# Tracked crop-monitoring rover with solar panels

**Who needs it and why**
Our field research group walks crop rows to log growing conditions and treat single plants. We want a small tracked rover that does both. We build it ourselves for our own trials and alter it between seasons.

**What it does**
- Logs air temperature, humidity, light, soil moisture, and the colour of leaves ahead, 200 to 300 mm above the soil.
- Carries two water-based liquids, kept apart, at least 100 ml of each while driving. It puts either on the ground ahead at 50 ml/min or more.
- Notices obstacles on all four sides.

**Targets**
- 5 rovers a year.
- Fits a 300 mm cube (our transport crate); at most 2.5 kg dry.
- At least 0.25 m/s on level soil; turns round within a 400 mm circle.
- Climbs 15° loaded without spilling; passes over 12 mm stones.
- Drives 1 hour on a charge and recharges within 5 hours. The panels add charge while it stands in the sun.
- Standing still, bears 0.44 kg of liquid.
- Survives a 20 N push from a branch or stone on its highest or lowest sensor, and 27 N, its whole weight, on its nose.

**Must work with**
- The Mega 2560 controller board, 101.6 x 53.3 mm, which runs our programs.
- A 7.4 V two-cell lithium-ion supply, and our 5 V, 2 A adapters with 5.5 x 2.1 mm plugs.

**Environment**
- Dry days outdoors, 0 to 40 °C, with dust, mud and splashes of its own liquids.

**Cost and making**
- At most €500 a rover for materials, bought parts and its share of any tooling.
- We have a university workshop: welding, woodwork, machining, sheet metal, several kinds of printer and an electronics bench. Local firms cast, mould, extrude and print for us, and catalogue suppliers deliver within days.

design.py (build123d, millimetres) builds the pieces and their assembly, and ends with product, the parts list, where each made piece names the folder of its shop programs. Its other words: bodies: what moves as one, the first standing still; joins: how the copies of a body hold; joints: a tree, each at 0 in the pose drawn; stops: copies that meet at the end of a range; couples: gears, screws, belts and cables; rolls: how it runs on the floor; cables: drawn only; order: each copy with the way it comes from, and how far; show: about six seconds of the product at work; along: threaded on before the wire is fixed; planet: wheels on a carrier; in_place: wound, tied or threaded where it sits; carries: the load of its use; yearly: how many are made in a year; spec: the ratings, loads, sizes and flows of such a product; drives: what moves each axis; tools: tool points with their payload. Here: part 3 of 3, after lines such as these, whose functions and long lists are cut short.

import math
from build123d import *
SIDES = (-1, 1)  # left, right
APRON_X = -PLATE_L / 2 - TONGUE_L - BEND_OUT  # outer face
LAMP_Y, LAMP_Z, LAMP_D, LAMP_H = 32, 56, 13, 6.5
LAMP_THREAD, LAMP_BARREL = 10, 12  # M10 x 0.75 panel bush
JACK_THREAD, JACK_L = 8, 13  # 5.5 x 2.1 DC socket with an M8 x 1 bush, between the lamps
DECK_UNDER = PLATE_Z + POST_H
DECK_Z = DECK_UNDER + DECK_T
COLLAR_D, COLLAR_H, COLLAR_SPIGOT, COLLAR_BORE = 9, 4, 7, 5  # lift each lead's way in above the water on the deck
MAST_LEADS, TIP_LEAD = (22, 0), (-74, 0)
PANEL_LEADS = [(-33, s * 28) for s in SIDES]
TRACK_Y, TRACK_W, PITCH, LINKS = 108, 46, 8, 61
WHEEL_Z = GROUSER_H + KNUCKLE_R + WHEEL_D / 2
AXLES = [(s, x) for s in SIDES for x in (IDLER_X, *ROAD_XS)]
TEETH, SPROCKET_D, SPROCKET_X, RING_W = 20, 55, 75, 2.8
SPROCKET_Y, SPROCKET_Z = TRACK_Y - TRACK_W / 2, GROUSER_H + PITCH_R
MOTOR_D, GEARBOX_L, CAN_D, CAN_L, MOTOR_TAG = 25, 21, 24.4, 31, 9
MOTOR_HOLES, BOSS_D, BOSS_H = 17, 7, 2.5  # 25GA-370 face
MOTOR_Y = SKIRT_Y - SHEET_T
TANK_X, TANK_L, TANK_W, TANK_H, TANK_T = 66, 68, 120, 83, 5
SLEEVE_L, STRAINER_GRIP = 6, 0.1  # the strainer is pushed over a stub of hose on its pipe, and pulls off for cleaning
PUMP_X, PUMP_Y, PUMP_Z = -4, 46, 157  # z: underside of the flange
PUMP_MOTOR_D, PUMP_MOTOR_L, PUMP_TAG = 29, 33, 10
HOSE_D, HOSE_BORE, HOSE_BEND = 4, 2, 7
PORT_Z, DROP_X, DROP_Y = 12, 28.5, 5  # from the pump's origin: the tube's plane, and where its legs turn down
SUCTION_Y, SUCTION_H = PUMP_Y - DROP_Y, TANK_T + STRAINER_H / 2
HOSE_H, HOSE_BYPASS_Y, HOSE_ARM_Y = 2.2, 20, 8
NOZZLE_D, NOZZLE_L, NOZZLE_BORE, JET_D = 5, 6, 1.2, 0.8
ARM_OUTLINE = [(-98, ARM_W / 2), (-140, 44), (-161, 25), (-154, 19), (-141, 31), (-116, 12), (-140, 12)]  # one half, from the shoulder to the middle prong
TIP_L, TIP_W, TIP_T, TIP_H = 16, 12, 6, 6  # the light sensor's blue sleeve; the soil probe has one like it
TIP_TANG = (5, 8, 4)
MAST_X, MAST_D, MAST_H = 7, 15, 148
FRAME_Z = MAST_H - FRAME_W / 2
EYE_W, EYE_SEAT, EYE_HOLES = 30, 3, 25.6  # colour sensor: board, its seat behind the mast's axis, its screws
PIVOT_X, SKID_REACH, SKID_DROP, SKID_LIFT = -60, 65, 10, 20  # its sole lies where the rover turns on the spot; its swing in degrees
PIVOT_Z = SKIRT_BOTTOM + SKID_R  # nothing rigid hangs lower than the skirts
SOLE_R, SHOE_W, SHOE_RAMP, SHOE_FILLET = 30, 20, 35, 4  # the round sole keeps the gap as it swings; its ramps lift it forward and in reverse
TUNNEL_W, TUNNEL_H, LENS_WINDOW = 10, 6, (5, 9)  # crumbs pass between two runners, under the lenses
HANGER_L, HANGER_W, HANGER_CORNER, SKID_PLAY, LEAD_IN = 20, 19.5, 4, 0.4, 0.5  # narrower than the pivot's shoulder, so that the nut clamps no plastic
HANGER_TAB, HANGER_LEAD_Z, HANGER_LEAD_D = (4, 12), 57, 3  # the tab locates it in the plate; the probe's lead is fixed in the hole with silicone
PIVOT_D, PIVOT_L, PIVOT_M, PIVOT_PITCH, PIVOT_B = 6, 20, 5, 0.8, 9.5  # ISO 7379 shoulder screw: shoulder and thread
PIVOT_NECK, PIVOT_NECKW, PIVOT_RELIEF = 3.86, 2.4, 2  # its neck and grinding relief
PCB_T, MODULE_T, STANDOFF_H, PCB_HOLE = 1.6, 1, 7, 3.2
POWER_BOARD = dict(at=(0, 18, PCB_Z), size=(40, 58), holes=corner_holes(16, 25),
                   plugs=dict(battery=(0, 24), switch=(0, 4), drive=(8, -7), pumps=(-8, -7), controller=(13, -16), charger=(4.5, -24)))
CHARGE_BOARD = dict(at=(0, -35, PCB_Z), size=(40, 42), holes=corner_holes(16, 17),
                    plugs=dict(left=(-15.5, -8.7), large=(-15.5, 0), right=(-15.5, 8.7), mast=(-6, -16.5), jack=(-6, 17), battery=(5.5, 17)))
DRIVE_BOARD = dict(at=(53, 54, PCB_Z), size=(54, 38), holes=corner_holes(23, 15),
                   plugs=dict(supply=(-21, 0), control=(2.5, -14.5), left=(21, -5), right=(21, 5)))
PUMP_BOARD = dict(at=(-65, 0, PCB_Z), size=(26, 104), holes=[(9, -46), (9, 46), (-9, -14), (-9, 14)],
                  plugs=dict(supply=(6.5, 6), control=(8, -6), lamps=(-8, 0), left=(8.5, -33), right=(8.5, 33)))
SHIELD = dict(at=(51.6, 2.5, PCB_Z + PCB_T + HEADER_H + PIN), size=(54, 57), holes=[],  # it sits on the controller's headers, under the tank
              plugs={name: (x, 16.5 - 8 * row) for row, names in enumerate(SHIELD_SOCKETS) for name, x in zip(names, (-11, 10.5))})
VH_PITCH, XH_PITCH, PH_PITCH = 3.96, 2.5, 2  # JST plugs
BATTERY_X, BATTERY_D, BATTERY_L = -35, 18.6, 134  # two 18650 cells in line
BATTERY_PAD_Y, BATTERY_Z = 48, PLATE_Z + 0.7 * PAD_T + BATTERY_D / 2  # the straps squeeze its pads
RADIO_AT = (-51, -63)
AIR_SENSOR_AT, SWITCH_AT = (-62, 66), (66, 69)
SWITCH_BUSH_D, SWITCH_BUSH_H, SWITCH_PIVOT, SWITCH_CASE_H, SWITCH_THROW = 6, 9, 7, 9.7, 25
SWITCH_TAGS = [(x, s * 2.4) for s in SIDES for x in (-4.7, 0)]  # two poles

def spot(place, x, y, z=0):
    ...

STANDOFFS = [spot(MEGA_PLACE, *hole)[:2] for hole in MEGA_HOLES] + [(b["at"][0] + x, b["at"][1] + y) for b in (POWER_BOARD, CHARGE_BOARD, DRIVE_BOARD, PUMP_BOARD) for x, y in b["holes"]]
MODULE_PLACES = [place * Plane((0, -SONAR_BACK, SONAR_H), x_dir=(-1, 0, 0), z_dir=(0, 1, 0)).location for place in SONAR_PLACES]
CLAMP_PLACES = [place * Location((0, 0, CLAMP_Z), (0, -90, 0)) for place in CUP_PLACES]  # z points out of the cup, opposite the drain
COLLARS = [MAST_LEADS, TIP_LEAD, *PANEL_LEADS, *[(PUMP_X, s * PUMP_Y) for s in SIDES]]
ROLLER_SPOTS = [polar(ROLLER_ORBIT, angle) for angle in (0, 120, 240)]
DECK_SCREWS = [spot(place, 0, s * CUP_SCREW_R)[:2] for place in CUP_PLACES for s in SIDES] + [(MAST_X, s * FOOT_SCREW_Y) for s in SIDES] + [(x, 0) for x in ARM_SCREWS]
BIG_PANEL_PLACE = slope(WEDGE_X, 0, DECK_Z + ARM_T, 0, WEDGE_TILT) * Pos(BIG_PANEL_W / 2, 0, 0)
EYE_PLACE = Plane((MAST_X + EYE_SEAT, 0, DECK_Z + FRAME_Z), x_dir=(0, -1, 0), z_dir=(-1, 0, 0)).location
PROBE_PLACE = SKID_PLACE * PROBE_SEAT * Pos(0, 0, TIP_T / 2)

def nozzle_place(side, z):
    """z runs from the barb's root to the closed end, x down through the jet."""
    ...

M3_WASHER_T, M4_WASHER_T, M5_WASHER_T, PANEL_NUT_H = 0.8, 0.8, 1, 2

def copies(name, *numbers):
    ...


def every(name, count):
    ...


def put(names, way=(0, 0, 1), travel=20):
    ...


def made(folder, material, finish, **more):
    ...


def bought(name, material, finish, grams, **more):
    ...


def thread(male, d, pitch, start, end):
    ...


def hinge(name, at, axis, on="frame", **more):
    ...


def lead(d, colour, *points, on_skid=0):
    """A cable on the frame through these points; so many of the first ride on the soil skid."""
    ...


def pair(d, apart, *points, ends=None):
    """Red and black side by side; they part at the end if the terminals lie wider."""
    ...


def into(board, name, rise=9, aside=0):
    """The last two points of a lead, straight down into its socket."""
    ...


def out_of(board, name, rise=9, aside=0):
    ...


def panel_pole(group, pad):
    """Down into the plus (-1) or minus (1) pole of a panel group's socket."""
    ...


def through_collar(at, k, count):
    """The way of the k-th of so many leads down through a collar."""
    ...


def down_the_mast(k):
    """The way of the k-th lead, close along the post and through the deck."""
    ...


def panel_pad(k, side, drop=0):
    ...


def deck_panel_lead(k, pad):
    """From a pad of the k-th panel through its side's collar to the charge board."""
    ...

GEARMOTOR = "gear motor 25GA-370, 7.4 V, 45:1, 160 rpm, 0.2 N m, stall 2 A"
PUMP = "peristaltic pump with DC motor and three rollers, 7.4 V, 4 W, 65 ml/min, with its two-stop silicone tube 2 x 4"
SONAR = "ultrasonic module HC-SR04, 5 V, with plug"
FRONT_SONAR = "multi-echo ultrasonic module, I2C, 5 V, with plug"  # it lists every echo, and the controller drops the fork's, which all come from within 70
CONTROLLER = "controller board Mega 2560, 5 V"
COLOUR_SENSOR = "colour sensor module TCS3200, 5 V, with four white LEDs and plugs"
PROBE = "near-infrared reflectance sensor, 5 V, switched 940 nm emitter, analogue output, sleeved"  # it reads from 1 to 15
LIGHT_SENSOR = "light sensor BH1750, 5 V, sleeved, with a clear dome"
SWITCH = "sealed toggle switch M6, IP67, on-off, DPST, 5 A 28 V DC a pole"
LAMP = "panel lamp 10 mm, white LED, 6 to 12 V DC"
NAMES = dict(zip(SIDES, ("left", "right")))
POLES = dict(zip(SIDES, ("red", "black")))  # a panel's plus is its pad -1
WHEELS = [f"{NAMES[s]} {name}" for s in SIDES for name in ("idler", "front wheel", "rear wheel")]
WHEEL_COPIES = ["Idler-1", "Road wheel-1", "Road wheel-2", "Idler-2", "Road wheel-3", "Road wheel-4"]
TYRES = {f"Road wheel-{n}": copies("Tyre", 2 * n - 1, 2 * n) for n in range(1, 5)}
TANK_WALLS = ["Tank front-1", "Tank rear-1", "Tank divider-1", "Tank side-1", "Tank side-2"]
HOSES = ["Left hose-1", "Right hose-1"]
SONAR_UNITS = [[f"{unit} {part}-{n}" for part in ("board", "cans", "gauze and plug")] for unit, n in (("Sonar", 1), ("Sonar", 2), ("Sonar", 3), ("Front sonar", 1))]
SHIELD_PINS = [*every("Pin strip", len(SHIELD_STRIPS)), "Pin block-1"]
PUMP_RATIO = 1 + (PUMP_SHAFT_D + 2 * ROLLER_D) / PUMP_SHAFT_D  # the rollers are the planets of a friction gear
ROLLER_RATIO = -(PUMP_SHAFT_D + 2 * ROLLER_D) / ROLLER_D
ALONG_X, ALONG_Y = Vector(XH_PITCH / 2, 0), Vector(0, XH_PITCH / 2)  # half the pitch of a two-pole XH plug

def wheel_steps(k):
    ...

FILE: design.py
def drive_steps(n, side):
    out = (0, side, 0)
    return [put([f"Gearmotor-{n}", f"Gearmotor shaft-{n}"], (0, -side, 0), 14), put(copies("Motor screw", 2 * n - 1, 2 * n), out, 8), put([f"Coupling-{n}"], out, 12),
            put([f"Set screw-{n}"], (1, 0, 0), 8), put([f"Sprocket-{n}"], out, 25), put([f"Hub washer-{n}"], out, 25), put([f"Hub screw-{n}"], out, 35)]


def normal(place, z=1):
    return [round(v, 4) for v in Plane(place).z_dir * z]


def sonar_steps(n, place):
    return [{"group": f"sonar {n}", "steps": [{"put": [f"Sonar upright-{n}"]}, put(SONAR_UNITS[n - 1], normal(place, -1), 15)]}, put([f"@sonar {n}"], travel=45)]


product = {
    "name": "Solar crop-monitoring rover on tracks",
    "yearly": 5,
    "pieces": {
        "Chassis": made("chassis", "aluminium 5052-H32", "aluminium"),
        "Corner post": made("corner_post", "aluminium 6063-T6", "aluminium"),
        "Deck": made("deck", "acrylic", "clear"),
        "Lead collar": made("lead_collar", "PETG", "clear"),
        "Sonar foot": made("sonar_foot", "acrylic", "clear"),
        "Sonar upright": made("sonar_upright", "acrylic", "clear"),
        "Foam pad": made("foam_pad", "foam", "white plastic"),
        "Air hood": made("air_hood", "PETG", "white plastic"),
        "Coupling": made("coupling", "aluminium 6061-T6", "aluminium"),
        "Sprocket": made("sprocket", "PA12", "#33383f plastic"),
        "Idler": made("idler", "acetal (POM)", "#18191c plastic"),
        "Road wheel": made("road_wheel", "acetal (POM)", "#3c424c plastic"),
        "Tyre": made("tyre", "rubber EPDM", "black rubber"),
        "Axle spacer": made("axle_spacer", "brass C360", "brass"),
        "Distance tube": made("distance_tube", "brass C360", "brass"),
        "Tank floor": made("tank_floor", "acrylic", "clear"),
        "Tank front": made("tank_front", "acrylic", "clear"),
        "Tank rear": made("tank_rear", "acrylic", "clear"),
        "Tank side": made("tank_side", "acrylic", "clear"),
        "Tank divider": made("tank_divider", "acrylic", "clear"),
        "Strainer": made("strainer", "PETG", "#cfc97a plastic"),
        "Outlet pipe": made("outlet_pipe", "brass C260", "brass"),
        "Pump cup": made("pump_cup", "PETG", "white plastic"),
        "Nozzle": made("nozzle", "brass C360", "brass"),
        "Fork arm": made("fork_arm", "PETG", "white plastic"),
        "Mast": made("mast", "PETG", "#8fc631 plastic"),
        "Panel wedge": made("panel_wedge", "PETG", "#8fc631 plastic"),
        "Panel prop": made("panel_prop", "PETG", "clear"),
        "Skid hanger": made("skid_hanger", "PETG", "black plastic"),
        "Soil skid": made("soil_skid", "PETG", "black plastic"),
        "Power board": made("power_board", "FR4", "#14406e plastic"),
        "Charge board": made("charge_board", "FR4", "#14406e plastic"),
        "Drive board": made("drive_board", "FR4", "#14406e plastic"),
        "Pump board": made("pump_board", "FR4", "#14406e plastic"),
        "Sensor shield": made("sensor_shield", "FR4", "#14406e plastic"),
        "Track": bought(f"link track chain, {LINKS} acetal links on stainless pins, {PITCH} pitch, {TRACK_W} wide", "acetal", "#17181a plastic", 85),
        "Gearmotor": bought(GEARMOTOR, "steel", "zinc steel", 92, threads=[thread(False, 3, 0.5, (s * MOTOR_HOLES / 2, 0, 0), (s * MOTOR_HOLES / 2, 0, -4)) for s in SIDES]),
        "Gearmotor shaft": bought(GEARMOTOR, "steel", "steel", 2),
        "Bearing inner ring": {"bought": "BEARING 684"},
        "Bearing outer ring": {"bought": "BEARING 684"},
        "Pump motor": bought(PUMP, "steel", "zinc steel", 78),
        "Pump shaft": bought(PUMP, "steel", "steel", 1),
        "Pump flange": bought(PUMP, "PA6", "black plastic", 6),
        "Pump head": bought(PUMP, "acetal", "#0f56c4 plastic", 12),
        "Pump rotor": bought(PUMP, "acetal", "white plastic", 3),
        "Pump roller": bought(PUMP, "acetal", "white plastic", 1.3),
        "Pump tube": bought(PUMP, "silicone", "clear", 2, tube=HOSE_D, flexible=True),
        "Strainer sleeve": bought(f"silicone hose 2 x 4, cut {SLEEVE_L} long", "silicone", "clear", 0.1, tube=HOSE_D, flexible=True),
        "Hose joiner": bought("straight barbed joiner for hose of 2 bore", "PP", "clear", 0.1),
        "Left hose": bought("silicone hose 2 x 4", "silicone", "clear", 2.3, tube=HOSE_D, flexible=True),
        "Right hose": bought("silicone hose 2 x 4", "silicone", "clear", 2.3, tube=HOSE_D, flexible=True),
        "Small solar panel": bought("small solar panel 5 V 16 mA, 30 x 25 x 2.5, epoxy", "fibreglass and epoxy", "#15171b plastic", 3),
        "Large solar panel": bought("small solar panel 5 V 64 mA, 50 x 50 x 2.5, epoxy", "fibreglass and epoxy", "#2c2d30 plastic", 10),
        "Sonar board": bought(SONAR, "FR4", "#14406e plastic", 3),
        "Sonar cans": bought(SONAR, "aluminium", "aluminium", 4),
        "Sonar gauze and plug": bought(SONAR, "PA6", "black plastic", 1.5),
        "Front sonar board": bought(FRONT_SONAR, "FR4", "#14406e plastic", 3),
        "Front sonar cans": bought(FRONT_SONAR, "aluminium", "aluminium", 4),
        "Front sonar gauze and plug": bought(FRONT_SONAR, "PA6", "black plastic", 1.5),
        "Colour sensor board": bought(COLOUR_SENSOR, "FR4", "#14406e plastic", 3),
        "Colour sensor hood": bought(COLOUR_SENSOR, "ABS", "black plastic", 3),
        "Colour sensor lamps": bought(COLOUR_SENSOR, "epoxy", "clear", 1),
        "Soil probe": bought(PROBE, "polyolefin", "#1e9ac8 plastic", 2),
        "Soil probe lenses": bought(PROBE, "epoxy", "clear", 0.2),
        "Controller board": bought(CONTROLLER, "FR4", "#14507a plastic", 19),
        "Controller headers": bought(CONTROLLER, "PBT", "black plastic", 12),
        "Controller USB socket": bought(CONTROLLER, "steel", "nickel", 6),
        "Pin strip": bought("pin header 1 x 8, 2.54 pitch", "PBT and brass", "black plastic", 0.5),
        "Pin block": bought("pin header 2 x 18, 2.54 pitch", "PBT and brass", "black plastic", 2.2),
        "Charger module": bought("two-cell lithium-ion boost charger module BQ25886, 5 V in, 8.4 V 0.75 A, with charge termination and thermistor input", "FR4", "#14406e plastic", 2),
        "Radio": bought("Bluetooth serial module, 5 V", "FR4", "#1c5a34 plastic", 2),
        "Air sensor": bought("temperature and humidity sensor module DHT11, 5 V", "FR4", "#3f8fd0 plastic", 3),
        "Light sensor": bought(LIGHT_SENSOR, "polyolefin", "#1e9ac8 plastic", 2),
        "Light sensor lens": bought(LIGHT_SENSOR, "epoxy", "clear", 0.1),
        "Battery": bought("lithium-ion battery pack 7.4 V 2600 mAh, two 18650 in line, with 10 A protection, balancer and thermistor", "steel", "#3d2f86 plastic", 98),
        "Battery strap": bought("hook-and-loop strap 12 x 120", "nylon webbing", "black fabric", 1, flexible=True),
        "Switch bush": bought(SWITCH, "brass", "nickel", 2, threads=[thread(True, SWITCH_BUSH_D, 0.75, (0, 0, 0.5), (0, 0, SWITCH_BUSH_H))]),
        "Switch case": bought(SWITCH, "thermoset plastic", "#b01e32 plastic", 2.2),
        "Switch lever": bought(SWITCH, "brass", "chrome", 0.9),

        "Switch nut": bought("panel nut M6 x 0.75, 8 across flats", "brass", "nickel", 0.4, threads=[thread(False, SWITCH_BUSH_D, 0.75, (0, 0, 0), (0, 0, PANEL_NUT_H))]),
        "Lamp bezel": bought(LAMP, "brass", "chrome", 7, threads=[thread(True, LAMP_THREAD, 0.75, (0, 0, 0), (0, 0, -LAMP_BARREL))]),
        "Lamp lens": bought(LAMP, "epoxy", "clear", 0.2),
        "Lamp nut": bought("panel nut M10 x 0.75, 13 across flats", "brass", "nickel", 1.2, threads=[thread(False, LAMP_THREAD, 0.75, (0, 0, 0), (0, 0, PANEL_NUT_H))]),
        "Charge socket": {"bought": "JACK 5.5x2.1"},
        "Socket nut": {"bought": "ISO4035 M8x1"},
        "Grommet": bought("snap bushing for a 12.7 hole, bore 9.5, 10.3 high", "PA66", "black plastic", 0.6),
        "Standoff": bought("brass hexagon spacer M3 x 7, tapped through", "brass", "brass", 1.2, threads=[thread(False, 3, 0.5, (0, 0, 0), (0, 0, STANDOFF_H))]),
        "Thumb screw": bought("knurled thumb screw M3 x 10, with collar, head 10 x 10", "stainless steel", "stainless steel", 3.5, threads=[thread(True, 3, 0.5, (0, 0, 0), (0, 0, -10))]),
        "Post screw": {"bought": "ISO7380 M3x10"},
        "Bracket screw": {"bought": "ISO7380 M3x10"},
        "Bracket nut": {"bought": "ISO10511 M3"},
        "Motor screw": {"bought": "ISO7380 M3x5"},
        "Standoff screw": {"bought": "ISO7380 M3x5"},
        "Board screw": {"bought": "ISO7045 M3x5"},
        "Set screw": {"bought": "ISO4026 M3x4"},
        "Clamp screw": {"bought": "ISO4026 M3x8"},
        "Clamp nut": {"bought": "ISO4032 M3"},
        "Hub screw": {"bought": "ISO4762 M3x10"},
        "Hub washer": bought("large washer ISO 7093, 3.2 x 9 x 0.8", "steel", "zinc steel", 0.35),
        "Axle screw": {"bought": "ISO4762 M4x50"},
        "Axle washer": {"bought": "ISO7089 M4"},
        "Axle nut": {"bought": "ISO10511 M4"},
        "Deck screw": {"bought": "TAPPING 2.9x13"},
        "Sensor screw": {"bought": "TAPPING 2.2x6.5"},
        "Hanger screw": {"bought": "TAPPING 2.9x13"},
        "Pivot screw": bought("shoulder screw 6 x 20, M5, ISO 7379, 12.9", "alloy steel 12.9", "blackened steel", 8.2, threads=[thread(True, PIVOT_M, PIVOT_PITCH, (0, 0, -PIVOT_NECKW), (0, 0, -PIVOT_B))]),
        "Pivot washer": {"bought": "ISO7089 M5"},
        "Pivot nut": {"bought": "ISO7040 M5"},
    },
    "bodies": {
        "frame": ["Chassis-1"],
        **{f"{NAMES[s]} sprocket": [f"{name}-{n}" for name in ("Sprocket", "Gearmotor shaft", "Coupling", "Set screw", "Hub washer", "Hub screw")] for n, s in enumerate(SIDES, 1)},
        **{WHEELS[k]: [wheel, *TYRES.get(wheel, []), *copies("Bearing outer ring", 2 * k + 1, 2 * k + 2)] for k, wheel in enumerate(WHEEL_COPIES)},
        **{f"{NAMES[s]} pump": [f"Pump rotor-{n}"] for n, s in enumerate(SIDES, 1)},
        **{f"{NAMES[s]} pump shaft": [f"Pump shaft-{n}"] for n, s in enumerate(SIDES, 1)},
        **{f"{NAMES[s]} roller {k}": [f"Pump roller-{3 * n + k}"] for n, s in enumerate(SIDES) for k in (1, 2, 3)},
        "main switch": ["Switch lever-1"],
        "soil skid": ["Soil skid-1", "Soil probe-1", "Soil probe lenses-1"],
    },
    "joins": [
        *[[grommet_copy, "Chassis-1", "snap"] for grommet_copy in every("Grommet", 2)],
        *[[f"Bearing outer ring-{2 * k + n}", wheel, "press"] for k, wheel in enumerate(WHEEL_COPIES) for n in (1, 2)],
        *[[tyre, wheel, "press"] for wheel, tyres in TYRES.items() for tyre in tyres],
        *[[f"Sonar upright-{n}", other, "glue"] for n, (_, cans, _) in enumerate(SONAR_UNITS, 1) for other in (f"Sonar foot-{n}", cans)],
        *[[f"Foam pad-{n}", other, "glue"] for n, others in enumerate((("Chassis-1", "Radio-1"), ("Chassis-1", "Air sensor-1"), *[("Chassis-1", "Battery-1")] * 2), 1) for other in others],  # tape that peels off
        *[[strap, "Battery-1", "tie"] for strap in every("Battery strap", 2)],  # each also passes under the plate, through two slots
        ["Air hood-1", "Chassis-1", "glue"],  # silicone, which a knife cuts free
        ["Controller headers-1", "Controller board-1", "solder"],
        *[[pins, other, how] for pins in SHIELD_PINS for other, how in (("Sensor shield-1", "solder"), ("Controller headers-1", "press"))],
        ["Charger module-1", "Charge board-1", "solder"],
        *[[collar_copy, "Deck-1", "glue"] for collar_copy in every("Lead collar", len(COLLARS))],
        *[[f"Lamp lens-{n}", f"Lamp bezel-{n}", "glue"] for n in (1, 2)],  # potted, as sold
        *[["Tank floor-1", other, "glue"] for other in (*TANK_WALLS, "Deck-1")],  # the cement also seals the pegs' slots
        *[[end, other, "glue"] for end in TANK_WALLS[:2] for other in TANK_WALLS[2:]],
        *[[pipe_copy, "Tank front-1", "glue"] for pipe_copy in every("Outlet pipe", 2)],
        *[[f"Outlet pipe-{n}", f"{other}-{n}", "press"] for n in (1, 2) for other in ("Strainer sleeve", "Pump tube")],
        *[[f"Strainer-{n}", f"Strainer sleeve-{n}", "press"] for n in (1, 2)],
        *[[f"Hose joiner-{n}", f"Pump tube-{n}", "press"] for n in (1, 2)],
        *[[hose_copy, f"{other}-{n}", "press"] for n, hose_copy in enumerate(HOSES, 1) for other in ("Hose joiner", "Nozzle")],
        *[["Fork arm-1", other, "glue"] for other in ("Nozzle-1", "Nozzle-2", "Light sensor-1", "Panel wedge-1")],
        ["Soil probe-1", "Soil skid-1", "glue"],
        ["Large solar panel-1", "Panel wedge-1", "glue"],
        *[[f"Panel prop-{n}", other, "glue"] for n in range(1, 5) for other in ("Deck-1", f"Small solar panel-{n}")],
        *[[panel, "Mast-1", "glue"] for panel in copies("Small solar panel", 5, 6)],
    ],
    "joints": [
        *[hinge(f"{NAMES[s]} sprocket", (SPROCKET_X, s * MOTOR_Y, SPROCKET_Z), (0, 1, 0)) for s in SIDES],
        *[hinge(name, (x, s * TRACK_Y, WHEEL_Z), (0, 1, 0)) for name, (s, x) in zip(WHEELS, AXLES)],
        *[hinge(f"{NAMES[s]} {name}", (PUMP_X, s * PUMP_Y, PUMP_Z + z), (0, 0, 1)) for s in SIDES for name, z in (("pump", PORT_Z), ("pump shaft", 0))],
        *[hinge(f"{NAMES[s]} roller {k}", (PUMP_X + x, s * PUMP_Y + y, PUMP_Z + PORT_Z), (0, 0, 1), on=f"{NAMES[s]} pump") for s in SIDES for k, (x, y) in enumerate(ROLLER_SPOTS, 1)],
        hinge("main switch", (*SWITCH_AT, DECK_UNDER + SWITCH_PIVOT), (0, 1, 0), range=[0, SWITCH_THROW], holds_by=["Switch lever-1", "Switch bush-1"]),  # its own over-centre spring holds it
        hinge("soil skid", (PIVOT_X, 0, PIVOT_Z), (0, -1, 0), range=[-SKID_DROP, SKID_LIFT], holds_by="load", lifted=True),  # the ground moves it; it falls below the tracks only over a hollow, or as the rover is lifted; the shoulder is waxed against rust
    ],
    "stops": [{"joint": "soil skid", "at": at, "between": ["Soil skid-1", "Skid hanger-1"]} for at in (-SKID_DROP, SKID_LIFT)],
    "couples": [
        *[{"follows": WHEELS[k], "drive": f"{NAMES[s]} sprocket", "between": [TYRES.get(WHEEL_COPIES[k], [WHEEL_COPIES[k]])[0], f"Sprocket-{k // 3 + 1}"], "belt": f"Track-{k // 3 + 1}"} for k, (s, _) in enumerate(AXLES)],
        *[{"follows": f"{NAMES[s]} pump", "drive": f"{NAMES[s]} pump shaft", "ratio": 1 / PUMP_RATIO, "between": [f"Pump roller-{3 * n + 1}", f"Pump shaft-{n + 1}"], "friction": True, "planet": True} for n, s in enumerate(SIDES)],
        *[{"follows": f"{NAMES[s]} roller {k}", "drive": f"{NAMES[s]} pump shaft", "ratio": ROLLER_RATIO / PUMP_RATIO, "between": [f"Pump roller-{3 * n + k}", f"Pump shaft-{n + 1}"], "friction": True, "planet": True} for n, s in enumerate(SIDES) for k in (1, 2, 3)],
    ],
    "drives": [
        *[{"joint": f"{NAMES[s]} sprocket", "by": [f"Gearmotor-{n}", f"Gearmotor shaft-{n}"], "rated": 0.2, "peak": 0.6, "speed": 960} for n, s in enumerate(SIDES, 1)],  # peak at stall, speed unloaded
        *[{"joint": f"{NAMES[s]} pump shaft", "by": [f"Pump motor-{n}", f"Pump shaft-{n}"], "rated": 0.005, "peak": 0.02, "speed": 21000} for n, s in enumerate(SIDES, 1)],
    ],
    "rolls": {"along": [-1, 0, 0], "wheels": [[f"{NAMES[s]} sprocket", f"Sprocket-{n}"] for n, s in enumerate(SIDES, 1)]},  # it runs on its tracks, 160 mm a sprocket turn, and steers by their difference
    "tools": [{"on": "Tank floor-1", "at": [TANK_X, 0, DECK_Z + TANK_H / 2], "payload_kg": 0.44}],  # brim-full, which the structure bears; it drives filled to the lines
    "carries": [{"on": ["Tank floor-1"], "newtons": 4.4}],
    # Rails
    #   battery, 6.0 to 8.4 V, 10 A: pack with its protection -> power board -> a slow 5 A fuse and a pole of the main switch for each of the next two; the switch cuts every drive
    #   tracks and logic, 4.8 A with both stalled on a full pack: drive board, and the 5 V regulator on the power board
    #   pumps and lamps, 4.8 A at most, as both pumps start: pump board
    #   logic, 5 V, 0.3 A: regulator -> sensor shield -> controller and sensors; its lead runs pin to pin (5 V red; ground and battery sense black), with the only three-pole PH plugs
    #   charging, 5 V: the socket in the apron (2 A adapter) and seven panels in parallel, each feed behind its own diode -> boost charger module on the charge board,
    #     0.75 A and 8.4 V, which ends the charge and stops it outside 0 to 45 C by the pack's thermistor -> 1.5 A fuse on the power board -> pack, also while switched off
    #     the socket fills the pack in 4 hours; the panels give 36 to 140 mA with the sun 45 degrees high, which is 40 mA into the pack on average: they top it up only
    # Loads and inputs
    #   gearmotors, 0.7 A running, 2 A stalled: a MOSFET bridge with a shunt each on the drive board, a pair each through the rear grommet
    #     the controller reads both shunts, stops a stalled track within a second, and brakes a track before it reverses it
    #   pumps, 0.5 A, 2.3 A as they start: a relay each on the pump board, a pair each up through a collar and the cup
    #     the left one delivers anticlockwise from above and the right one clockwise, so the right one has its red lead on the other tag
    #   lamps, 20 mA: a PH socket on the pump board, which takes no pump's XH plug, through the front grommet
    #   four sonars, soil probe, air and light sensors, radio: a round lead each to its own keyed four-pole socket on the shield, all with 5 V on pin 1 and ground on pin 4
    #     the soil probe's bows freely from the skid to its hanger and rises through the front grommet; the light sensor's runs under the fork and down through a collar
    #   colour sensor: 5 V, ground, output and two filter-select wires down behind the mast to the shield; its scaling pins are strapped
    # The deck's leads are 80 longer than drawn, so that it can be lifted and unplugged
    "cables": [
        # supply
        *[lead(d, colour, (BATTERY_X + 2.2 * k, BATTERY_L / 2, BATTERY_Z), (BATTERY_X + 2.2 * k, 76, 89), (BATTERY_X + 2.2 * k, 67, 98), (-28 + 2 * k, 50 + k, 98 + k), (-10 + 3 * k, 42, 99 + 2 * k), *into(POWER_BOARD, "battery", 12, k * VH_PITCH))
          for k, (d, colour) in enumerate(((2, "black"), (2, "red"), (1, "white")), -1)],
        *[lead(1.8, "red", *out_of(POWER_BOARD, "switch", 13, (k - 1.5) * VH_PITCH), (3 + 3 * k, 35 - 1.5 * k, 99), (30 + k, 46 - 1.7 * k, 99), (48 + k, 57 - 1.7 * k, 90),
               (SWITCH_AT[0] + x - 5, SWITCH_AT[1] + y - 4, 87), (SWITCH_AT[0] + x, SWITCH_AT[1] + y, 93), (SWITCH_AT[0] + x, SWITCH_AT[1] + y, 97)) for k, (x, y) in enumerate(SWITCH_TAGS[2:] + SWITCH_TAGS[:2])],
        *pair(1.8, ALONG_X, *out_of(POWER_BOARD, "drive", 13), (16, 18, 98), (22, 32, 95), (28, 47, 98), *into(DRIVE_BOARD, "supply", 13)),
        *pair(1.8, ALONG_Y, *out_of(POWER_BOARD, "pumps", 12), (-17, 11, 98), (-50, 7, 98), *into(PUMP_BOARD, "supply", 12)),
        lead(1.2, "#d0274b", *out_of(POWER_BOARD, "controller", 10, -PH_PITCH), (18, -20, 100), (24, -38, 104), (34, -60, 107), (39, -75, 104), (42, -78, 93), (50, -78, 88), (60, -77, 96), (70, -71, 107), (73, -52, 106), (64, -28, 106), *into(SHIELD, "power", 9, -PH_PITCH)),
        lead(2, "black", *out_of(POWER_BOARD, "controller", 12, PH_PITCH / 2), (20, -8, 102), (32, -24, 105), (54, -21, 106), *into(SHIELD, "power", 8, PH_PITCH / 2)),
        # charging
        *[lead(1.2, colour, *out_of(POWER_BOARD, "charger", 10, k * XH_PITCH), (5 + k * XH_PITCH, -12, 95), *into(CHARGE_BOARD, "battery", 10, k * XH_PITCH)) for k, colour in enumerate(("red", "black", "white"), -1)],
        *pair(1.4, ALONG_X, *out_of(CHARGE_BOARD, "jack"), (-13, -11, 95), (-48, 14, 101), (-74, 23, 98), (-83, 34, 89), (-88, 39.5, 76), (-88, 39.5, 68), (-88, 39.5, 58), (-82, 32, 48), (-74, 12, 49), (-84, 0, LAMP_Z),
              ends=[(APRON_X + JACK_L, y, LAMP_Z) for y in (0, 2.5)]),
        *[deck_panel_lead(k, pad) for k in range(4) for pad in SIDES],
        lead(1, "#d0274b", spot(BIG_PANEL_PLACE, 0, 18), spot(BIG_PANEL_PLACE, 0, 18, -5), (-52, 18, 135), (-30, 18, 133), (0, 15, 133), (13, 10, 132), (20, 2, 126), *through_collar(MAST_LEADS, 7, 8), (17, -8, 103), (-8, -30, 97), *panel_pole("large", -1)),
        lead(1, "black", spot(BIG_PANEL_PLACE, -10, -20), spot(BIG_PANEL_PLACE, -10, -20, -5), (-60, -20, 123), (-50, -20, 121), (-38, -26, 124), *through_collar(PANEL_LEADS[0], 4, 5), (-27, -31, 100), (-20, -33, 95), *panel_pole("large", 1)),
        *[lead(1, POLES[pad], panel_pad(5, pad), panel_pad(5, pad, 2), (MAST_X - 10 * pad, 15, 198), (MAST_X - 11 * pad, 0, 197), (MAST_X - 10 * pad, -15, 198), panel_pad(4, pad, 2), panel_pad(4, pad)) for pad in SIDES],
        *[lead(1, POLES[pad], panel_pad(5, pad), panel_pad(5, pad, 4), (MAST_X - 4 * pad, 14, 190), *down_the_mast(k), (17 - pad, -9, 101), (-1 - pad, -43, 95), *panel_pole("mast", pad)) for k, pad in enumerate(SIDES, 5)],
        # motors, pumps and lamps
        *[cable for s in SIDES for cable in pair(1.4, ALONG_X, *out_of(DRIVE_BOARD, NAMES[s], 7), (82, 48 + 3 * s, 92), (90, 42 + s, 83), (90, 42 + s, 68), (90, 42 + s, 57), (85, 30 + s, 47), (SPROCKET_X, 6 * s, 42), (SPROCKET_X, 14 * s, 31),
                                                  ends=[(SPROCKET_X + i * MOTOR_TAG, s * (MOTOR_Y - GEARBOX_L - CAN_L - 3), SPROCKET_Z) for i in SIDES])],
        *[cable for s in SIDES for cable in pair(1.2, -s * ALONG_X, *out_of(PUMP_BOARD, NAMES[s], 8), (-46, s * 38, 96), (-14, s * 42, 101), (PUMP_X, s * PUMP_Y, DECK_UNDER - 1), (PUMP_X, s * PUMP_Y, DECK_Z), (PUMP_X, s * PUMP_Y, DECK_Z + COLLAR_H),
                                                  ends=[(PUMP_X - s * i * PUMP_TAG, s * PUMP_Y, PUMP_Z - PUMP_MOTOR_L - 3) for i in SIDES])],
        *[cable for s in SIDES for cable in pair(1.2, ALONG_X, *out_of(PUMP_BOARD, "lamps", 7), (-76, 12, 94), (-84, 33, 88), (-88, 43 + s, 76), (-88, 43 + s, 68), (-88, 43 + s, 58), (-80, 38, 51), (-76, s * 24, 52), (-86, s * LAMP_Y, LAMP_Z),
                                                  ends=[(APRON_X + LAMP_BARREL, s * LAMP_Y + i, LAMP_Z) for i in SIDES])],
        # signals
        lead(1.2, "grey", *out_of(SHIELD, "drive"), (59, 29, 106), *into(DRIVE_BOARD, "control", 18)),
        lead(2, "#c9b52c", *out_of(SHIELD, "pumps", 7), (32, -23, 105), (15, -24, 103), (-46, -10, 97), *into(PUMP_BOARD, "control", 8)),
        lead(2.4, "#c9b52c", (0, -46.4, 102.5), (2, -40, 102.5), (16, -28, 105), (32, -16, 106), *into(SHIELD, "left sonar", 6)),
        lead(2.4, "#2b55b0", (0, 46.4, 102.5), (2, 39, 103), (16, 28, 105), (32, 21, 106), *into(SHIELD, "right sonar", 6)),
        lead(2.4, "#2b55b0", (74.4, 0, 102.5), (70, 1, 102.5), *into(SHIELD, "rear sonar", 3)),
        lead(2.4, "#2c7a45", (-68.4, 0, 102.5), (-58, 0, 102.5), (12, -5, 105), (32, -6, 106), *into(SHIELD, "front sonar", 6)),
        lead(2, "black", (ARM_OUTLINE[-1][0] + TIP_TANG[0], 0, DECK_Z + TIP_H), (-92, 0, DECK_Z + TIP_H), (-80, 0, DECK_Z + TIP_H + 1), (TIP_LEAD[0] + 0.5, 0, DECK_Z + 1), (*TIP_LEAD, DECK_UNDER + 1), (-72, 7, 105.5), (-58, 10, 105), (-30, 9, 106), (12, 10, 104), (32, 9, 107), (54, 10, 106), *into(SHIELD, "light", 7)),
        lead(2, "black", spot(PROBE_PLACE, TIP_TANG[0], 0), spot(PROBE_PLACE, 11, 0, 2.5), spot(PROBE_PLACE, 13.5, 0, 9), spot(PROBE_PLACE, 13, 0, 15), (-16, 0, 43), (-24, 0, 55),
             *[(PIVOT_X + x, 0, HANGER_LEAD_Z) for x in (HANGER_L, HANGER_L / 2, -HANGER_L / 2)], (-78, 3, HANGER_LEAD_Z), (-81, 12, 58), (-70, 28, 58), (-68, 39, 56), (-75, 45, 53), (-82, 44, 55), (-84.6, 42.5, 62), (-84.6, 42.5, 76),
             (-81, 37, 92), (-72, 27, 103), (-56, 18, 107.5), (12, 6, 107), (32, 5, 107), (54, -2, 106), *into(SHIELD, "probe", 7), on_skid=4),
        lead(2, "black", (AIR_SENSOR_AT[0] + 12, AIR_SENSOR_AT[1], 73), (-49, 65, 86), (-42, 52, 102), (-10, 24, 105), (14, 18, 104), (32, 12, 105), *into(SHIELD, "air", 7)),
        lead(2, "#2c7a45", (RADIO_AT[0], RADIO_AT[1] + 4, 74.2), (RADIO_AT[0], RADIO_AT[1] + 4, 86), (-40, -48, 101), (-10, -26, 106), (32, -19, 107), (54, -15, 106), *into(SHIELD, "radio", 7)),
        *[lead(1.2, colour, spot(EYE_PLACE, -s * EYE_HOLES / 2, drop, -PCB_T - 13), (reach - 7, s * 12, 231), (reach, s * 10, 216), (reach - 9, s * 6, 203), (21, k, 191), *down_the_mast(k),
               (28, 1.3 * k, 104), (32 + 2 * k, 1.3 * k, 104), *into(SHIELD, "colour", 8, (k - 2) * XH_PITCH))
          for k, (colour, s, drop, reach) in enumerate((("black", -1, -5, 43), ("#b3203f", -1, -7.5, 38), ("black", -1, -2.5, 44), ("black", 1, -5, 44), ("#b3203f", 1, -7.5, 36)))],
    ],
    "order": [
        {"put": ["Chassis-1"]},
        put(every("Corner post", 4) + every("Standoff", len(STANDOFFS))),
        put(every("Post screw", 4) + every("Standoff screw", len(STANDOFFS)), (0, 0, -1), 12),
        put(every("Grommet", 2), travel=12),
        *[put([f"Lamp bezel-{n}", f"Lamp lens-{n}"], (-1, 0, 0), 15) for n in (1, 2)],
        put(["Charge socket-1"], (-1, 0, 0), 15),
        put([*every("Lamp nut", 2), "Socket nut-1"], (1, 0, 0), 12),
        put(every("Sonar foot", 4)),
        put(every("Bracket screw", 8)),
        put(every("Bracket nut", 8), (0, 0, -1), 8),
        *[step for n, s in enumerate(SIDES, 1) for step in drive_steps(n, s)],
        *[step for k in range(len(AXLES)) for step in wheel_steps(k)],
        {"put": every("Track", 2), "in_place": "wound"},  # laid round the wheels open, closed by a pin, and tensioned at the idler
        {"group": "skid", "steps": [
            {"put": ["Soil skid-1"]}, put(["Soil probe-1", "Soil probe lenses-1"], travel=25), put(["Skid hanger-1"]),
            put(["Pivot screw-1"], (0, -1, 0), 35), put(["Pivot washer-1"], (0, 1, 0), 12), put(["Pivot nut-1"], (0, 1, 0), 12)]},
        put(["@skid"], (0, 0, -1), 75),
        put(every("Hanger screw", 2)),
        put(every("Foam pad", 4)),
        put(["Radio-1", "Air sensor-1"]),
        put(["Air hood-1"]),
        put(["Controller board-1", "Controller headers-1", "Controller USB socket-1"], travel=45),
        put(["Power board-1", "Drive board-1", "Pump board-1"], travel=45),
        {"group": "charger", "steps": [{"put": ["Charge board-1"]}, put(["Charger module-1"], travel=5)]},
        put(["@charger"], travel=45),
        put(every("Board screw", len(STANDOFFS)), travel=45),
        {"group": "shield", "steps": [{"put": ["Sensor shield-1"]}, put(SHIELD_PINS, (0, 0, -1), 8)]},
        put(["@shield"], travel=30),
        put(["Battery-1"], travel=40),
        {"put": every("Battery strap", 2), "in_place": "tied"},
        *[step for n, place in enumerate(MODULE_PLACES, 1) for step in sonar_steps(n, place)],
        {"group": "tank", "steps": [
            {"put": ["Tank floor-1"]}, put(["Tank divider-1"]), put(["Tank front-1"], (-1, 0, 0), 10), put(["Tank rear-1"], (1, 0, 0), 10),
            put(["Tank side-1"], (0, -1, 0), 10), put(["Tank side-2"], (0, 1, 0), 10), put(every("Outlet pipe", 2), (-1, 0, 0), 35)]},
        {"group": "fork", "steps": [
            {"put": ["Fork arm-1"]}, put(every("Nozzle", 2), (0, 0, -1), 8), {"put": HOSES, "in_place": "threaded"}, put(["Light sensor-1", "Light sensor lens-1"], (-1, 0, 0), 25),
            put(["Panel wedge-1"]), put(["Large solar panel-1"], normal(BIG_PANEL_PLACE), 10)]},
        {"group": "mast", "steps": [
            {"put": ["Mast-1"]}, put([f"Colour sensor {part}-1" for part in ("board", "hood", "lamps")], (1, 0, 0), 30), put(every("Sensor screw", 4), (1, 0, 0), 10)]},
        {"group": "deck", "steps": [
            {"put": ["Deck-1"]}, put(every("Lead collar", len(COLLARS)), travel=8), put(every("Pump cup", 2)), put(["@fork"], travel=45), put(["@mast"]), put(every("Deck screw", len(DECK_SCREWS)), (0, 0, -1), 12),
            {"put": ["Switch bush-1", "Switch case-1", "Switch lever-1"], "path": [[0, 0, -9.2], [1.2, 0, 0], [0, 0, -15]]}, {"put": ["Switch nut-1"], "path": [[0, 0, 5.5], [-1.2, 0, 0], [0, 0, 15]]},
            put(every("Hose joiner", 2), travel=8), put(["@tank"], travel=10), *[{"put": every(name, 2), "path": [[SLEEVE_L + 1, 0, 0], [0, 0, TANK_H]]} for name in ("Strainer sleeve", "Strainer")],
            put(every("Clamp nut", 2), travel=25),
            *[put([f"Pump {part}-{n}" for part in ("motor", "shaft", "flange", "head", "rotor", "tube")] + copies("Pump roller", 3 * n - 2, 3 * n - 1, 3 * n), travel=35) for n in (1, 2)],
            *[put([f"Clamp screw-{n}"], normal(place), 10) for n, place in enumerate(CLAMP_PLACES, 1)],
            put(every("Panel prop", 4)), put(every("Small solar panel", 4)), *[put([f"Small solar panel-{n}"], (0, s, 0), 15) for n, s in enumerate(SIDES, 5)]]},
        put(["@deck"], travel=25),
        put(every("Thumb screw", 4)),
    ],
    "show": [
        {"move": {"main switch": SWITCH_THROW}, "seconds": 0.4},
        {"move": {"roll": 250}, "seconds": 1.8},
        {"light": True, "seconds": 0.5},
        {"move": {f"{NAMES[s]} pump shaft": -s * 720 * PUMP_RATIO for s in SIDES}, "seconds": 1.5, "steady": True},
        {"move": {"roll": 0}, "seconds": 1.8},
    ],
    "spec": {
        "grams": 2200,
        "volts": 7.4,
        "size": [264, 262, 262],
        "loads": [*[{"joint": f"{NAMES[s]} sprocket", "newton_metres": 0.6} for s in SIDES],  # stalled
                  {"on": "Mast-1", "newtons": 20, "way": [1, 0, 0], "at": [MAST_X, 0, DECK_Z + FRAME_Z]},  # more than the tracks can push it into a branch
                  {"on": "Soil skid-1", "newtons": 20, "way": [0, 1, 0], "at": [PIVOT_X + SKID_REACH, -SHOE_W / 2, TUNNEL_H]},  # or sideways into a stone
                  {"on": "Fork arm-1", "newtons": 27, "way": [0, 0, 1], "at": [ARM_OUTLINE[-1][0], 0, DECK_Z]}],  # the rover's whole weight, filled
        "flows": [{"of": "water", "bar": 0.5, "in": [TANK_X, s * SUCTION_Y, DECK_Z + SUCTION_H], "out": list(spot(nozzle_place(s, DECK_Z + HOSE_H), NOZZLE_D / 2 - 0.5, 0, NOZZLE_L / 2)), "bore": 0.7} for s in SIDES],
    },
}
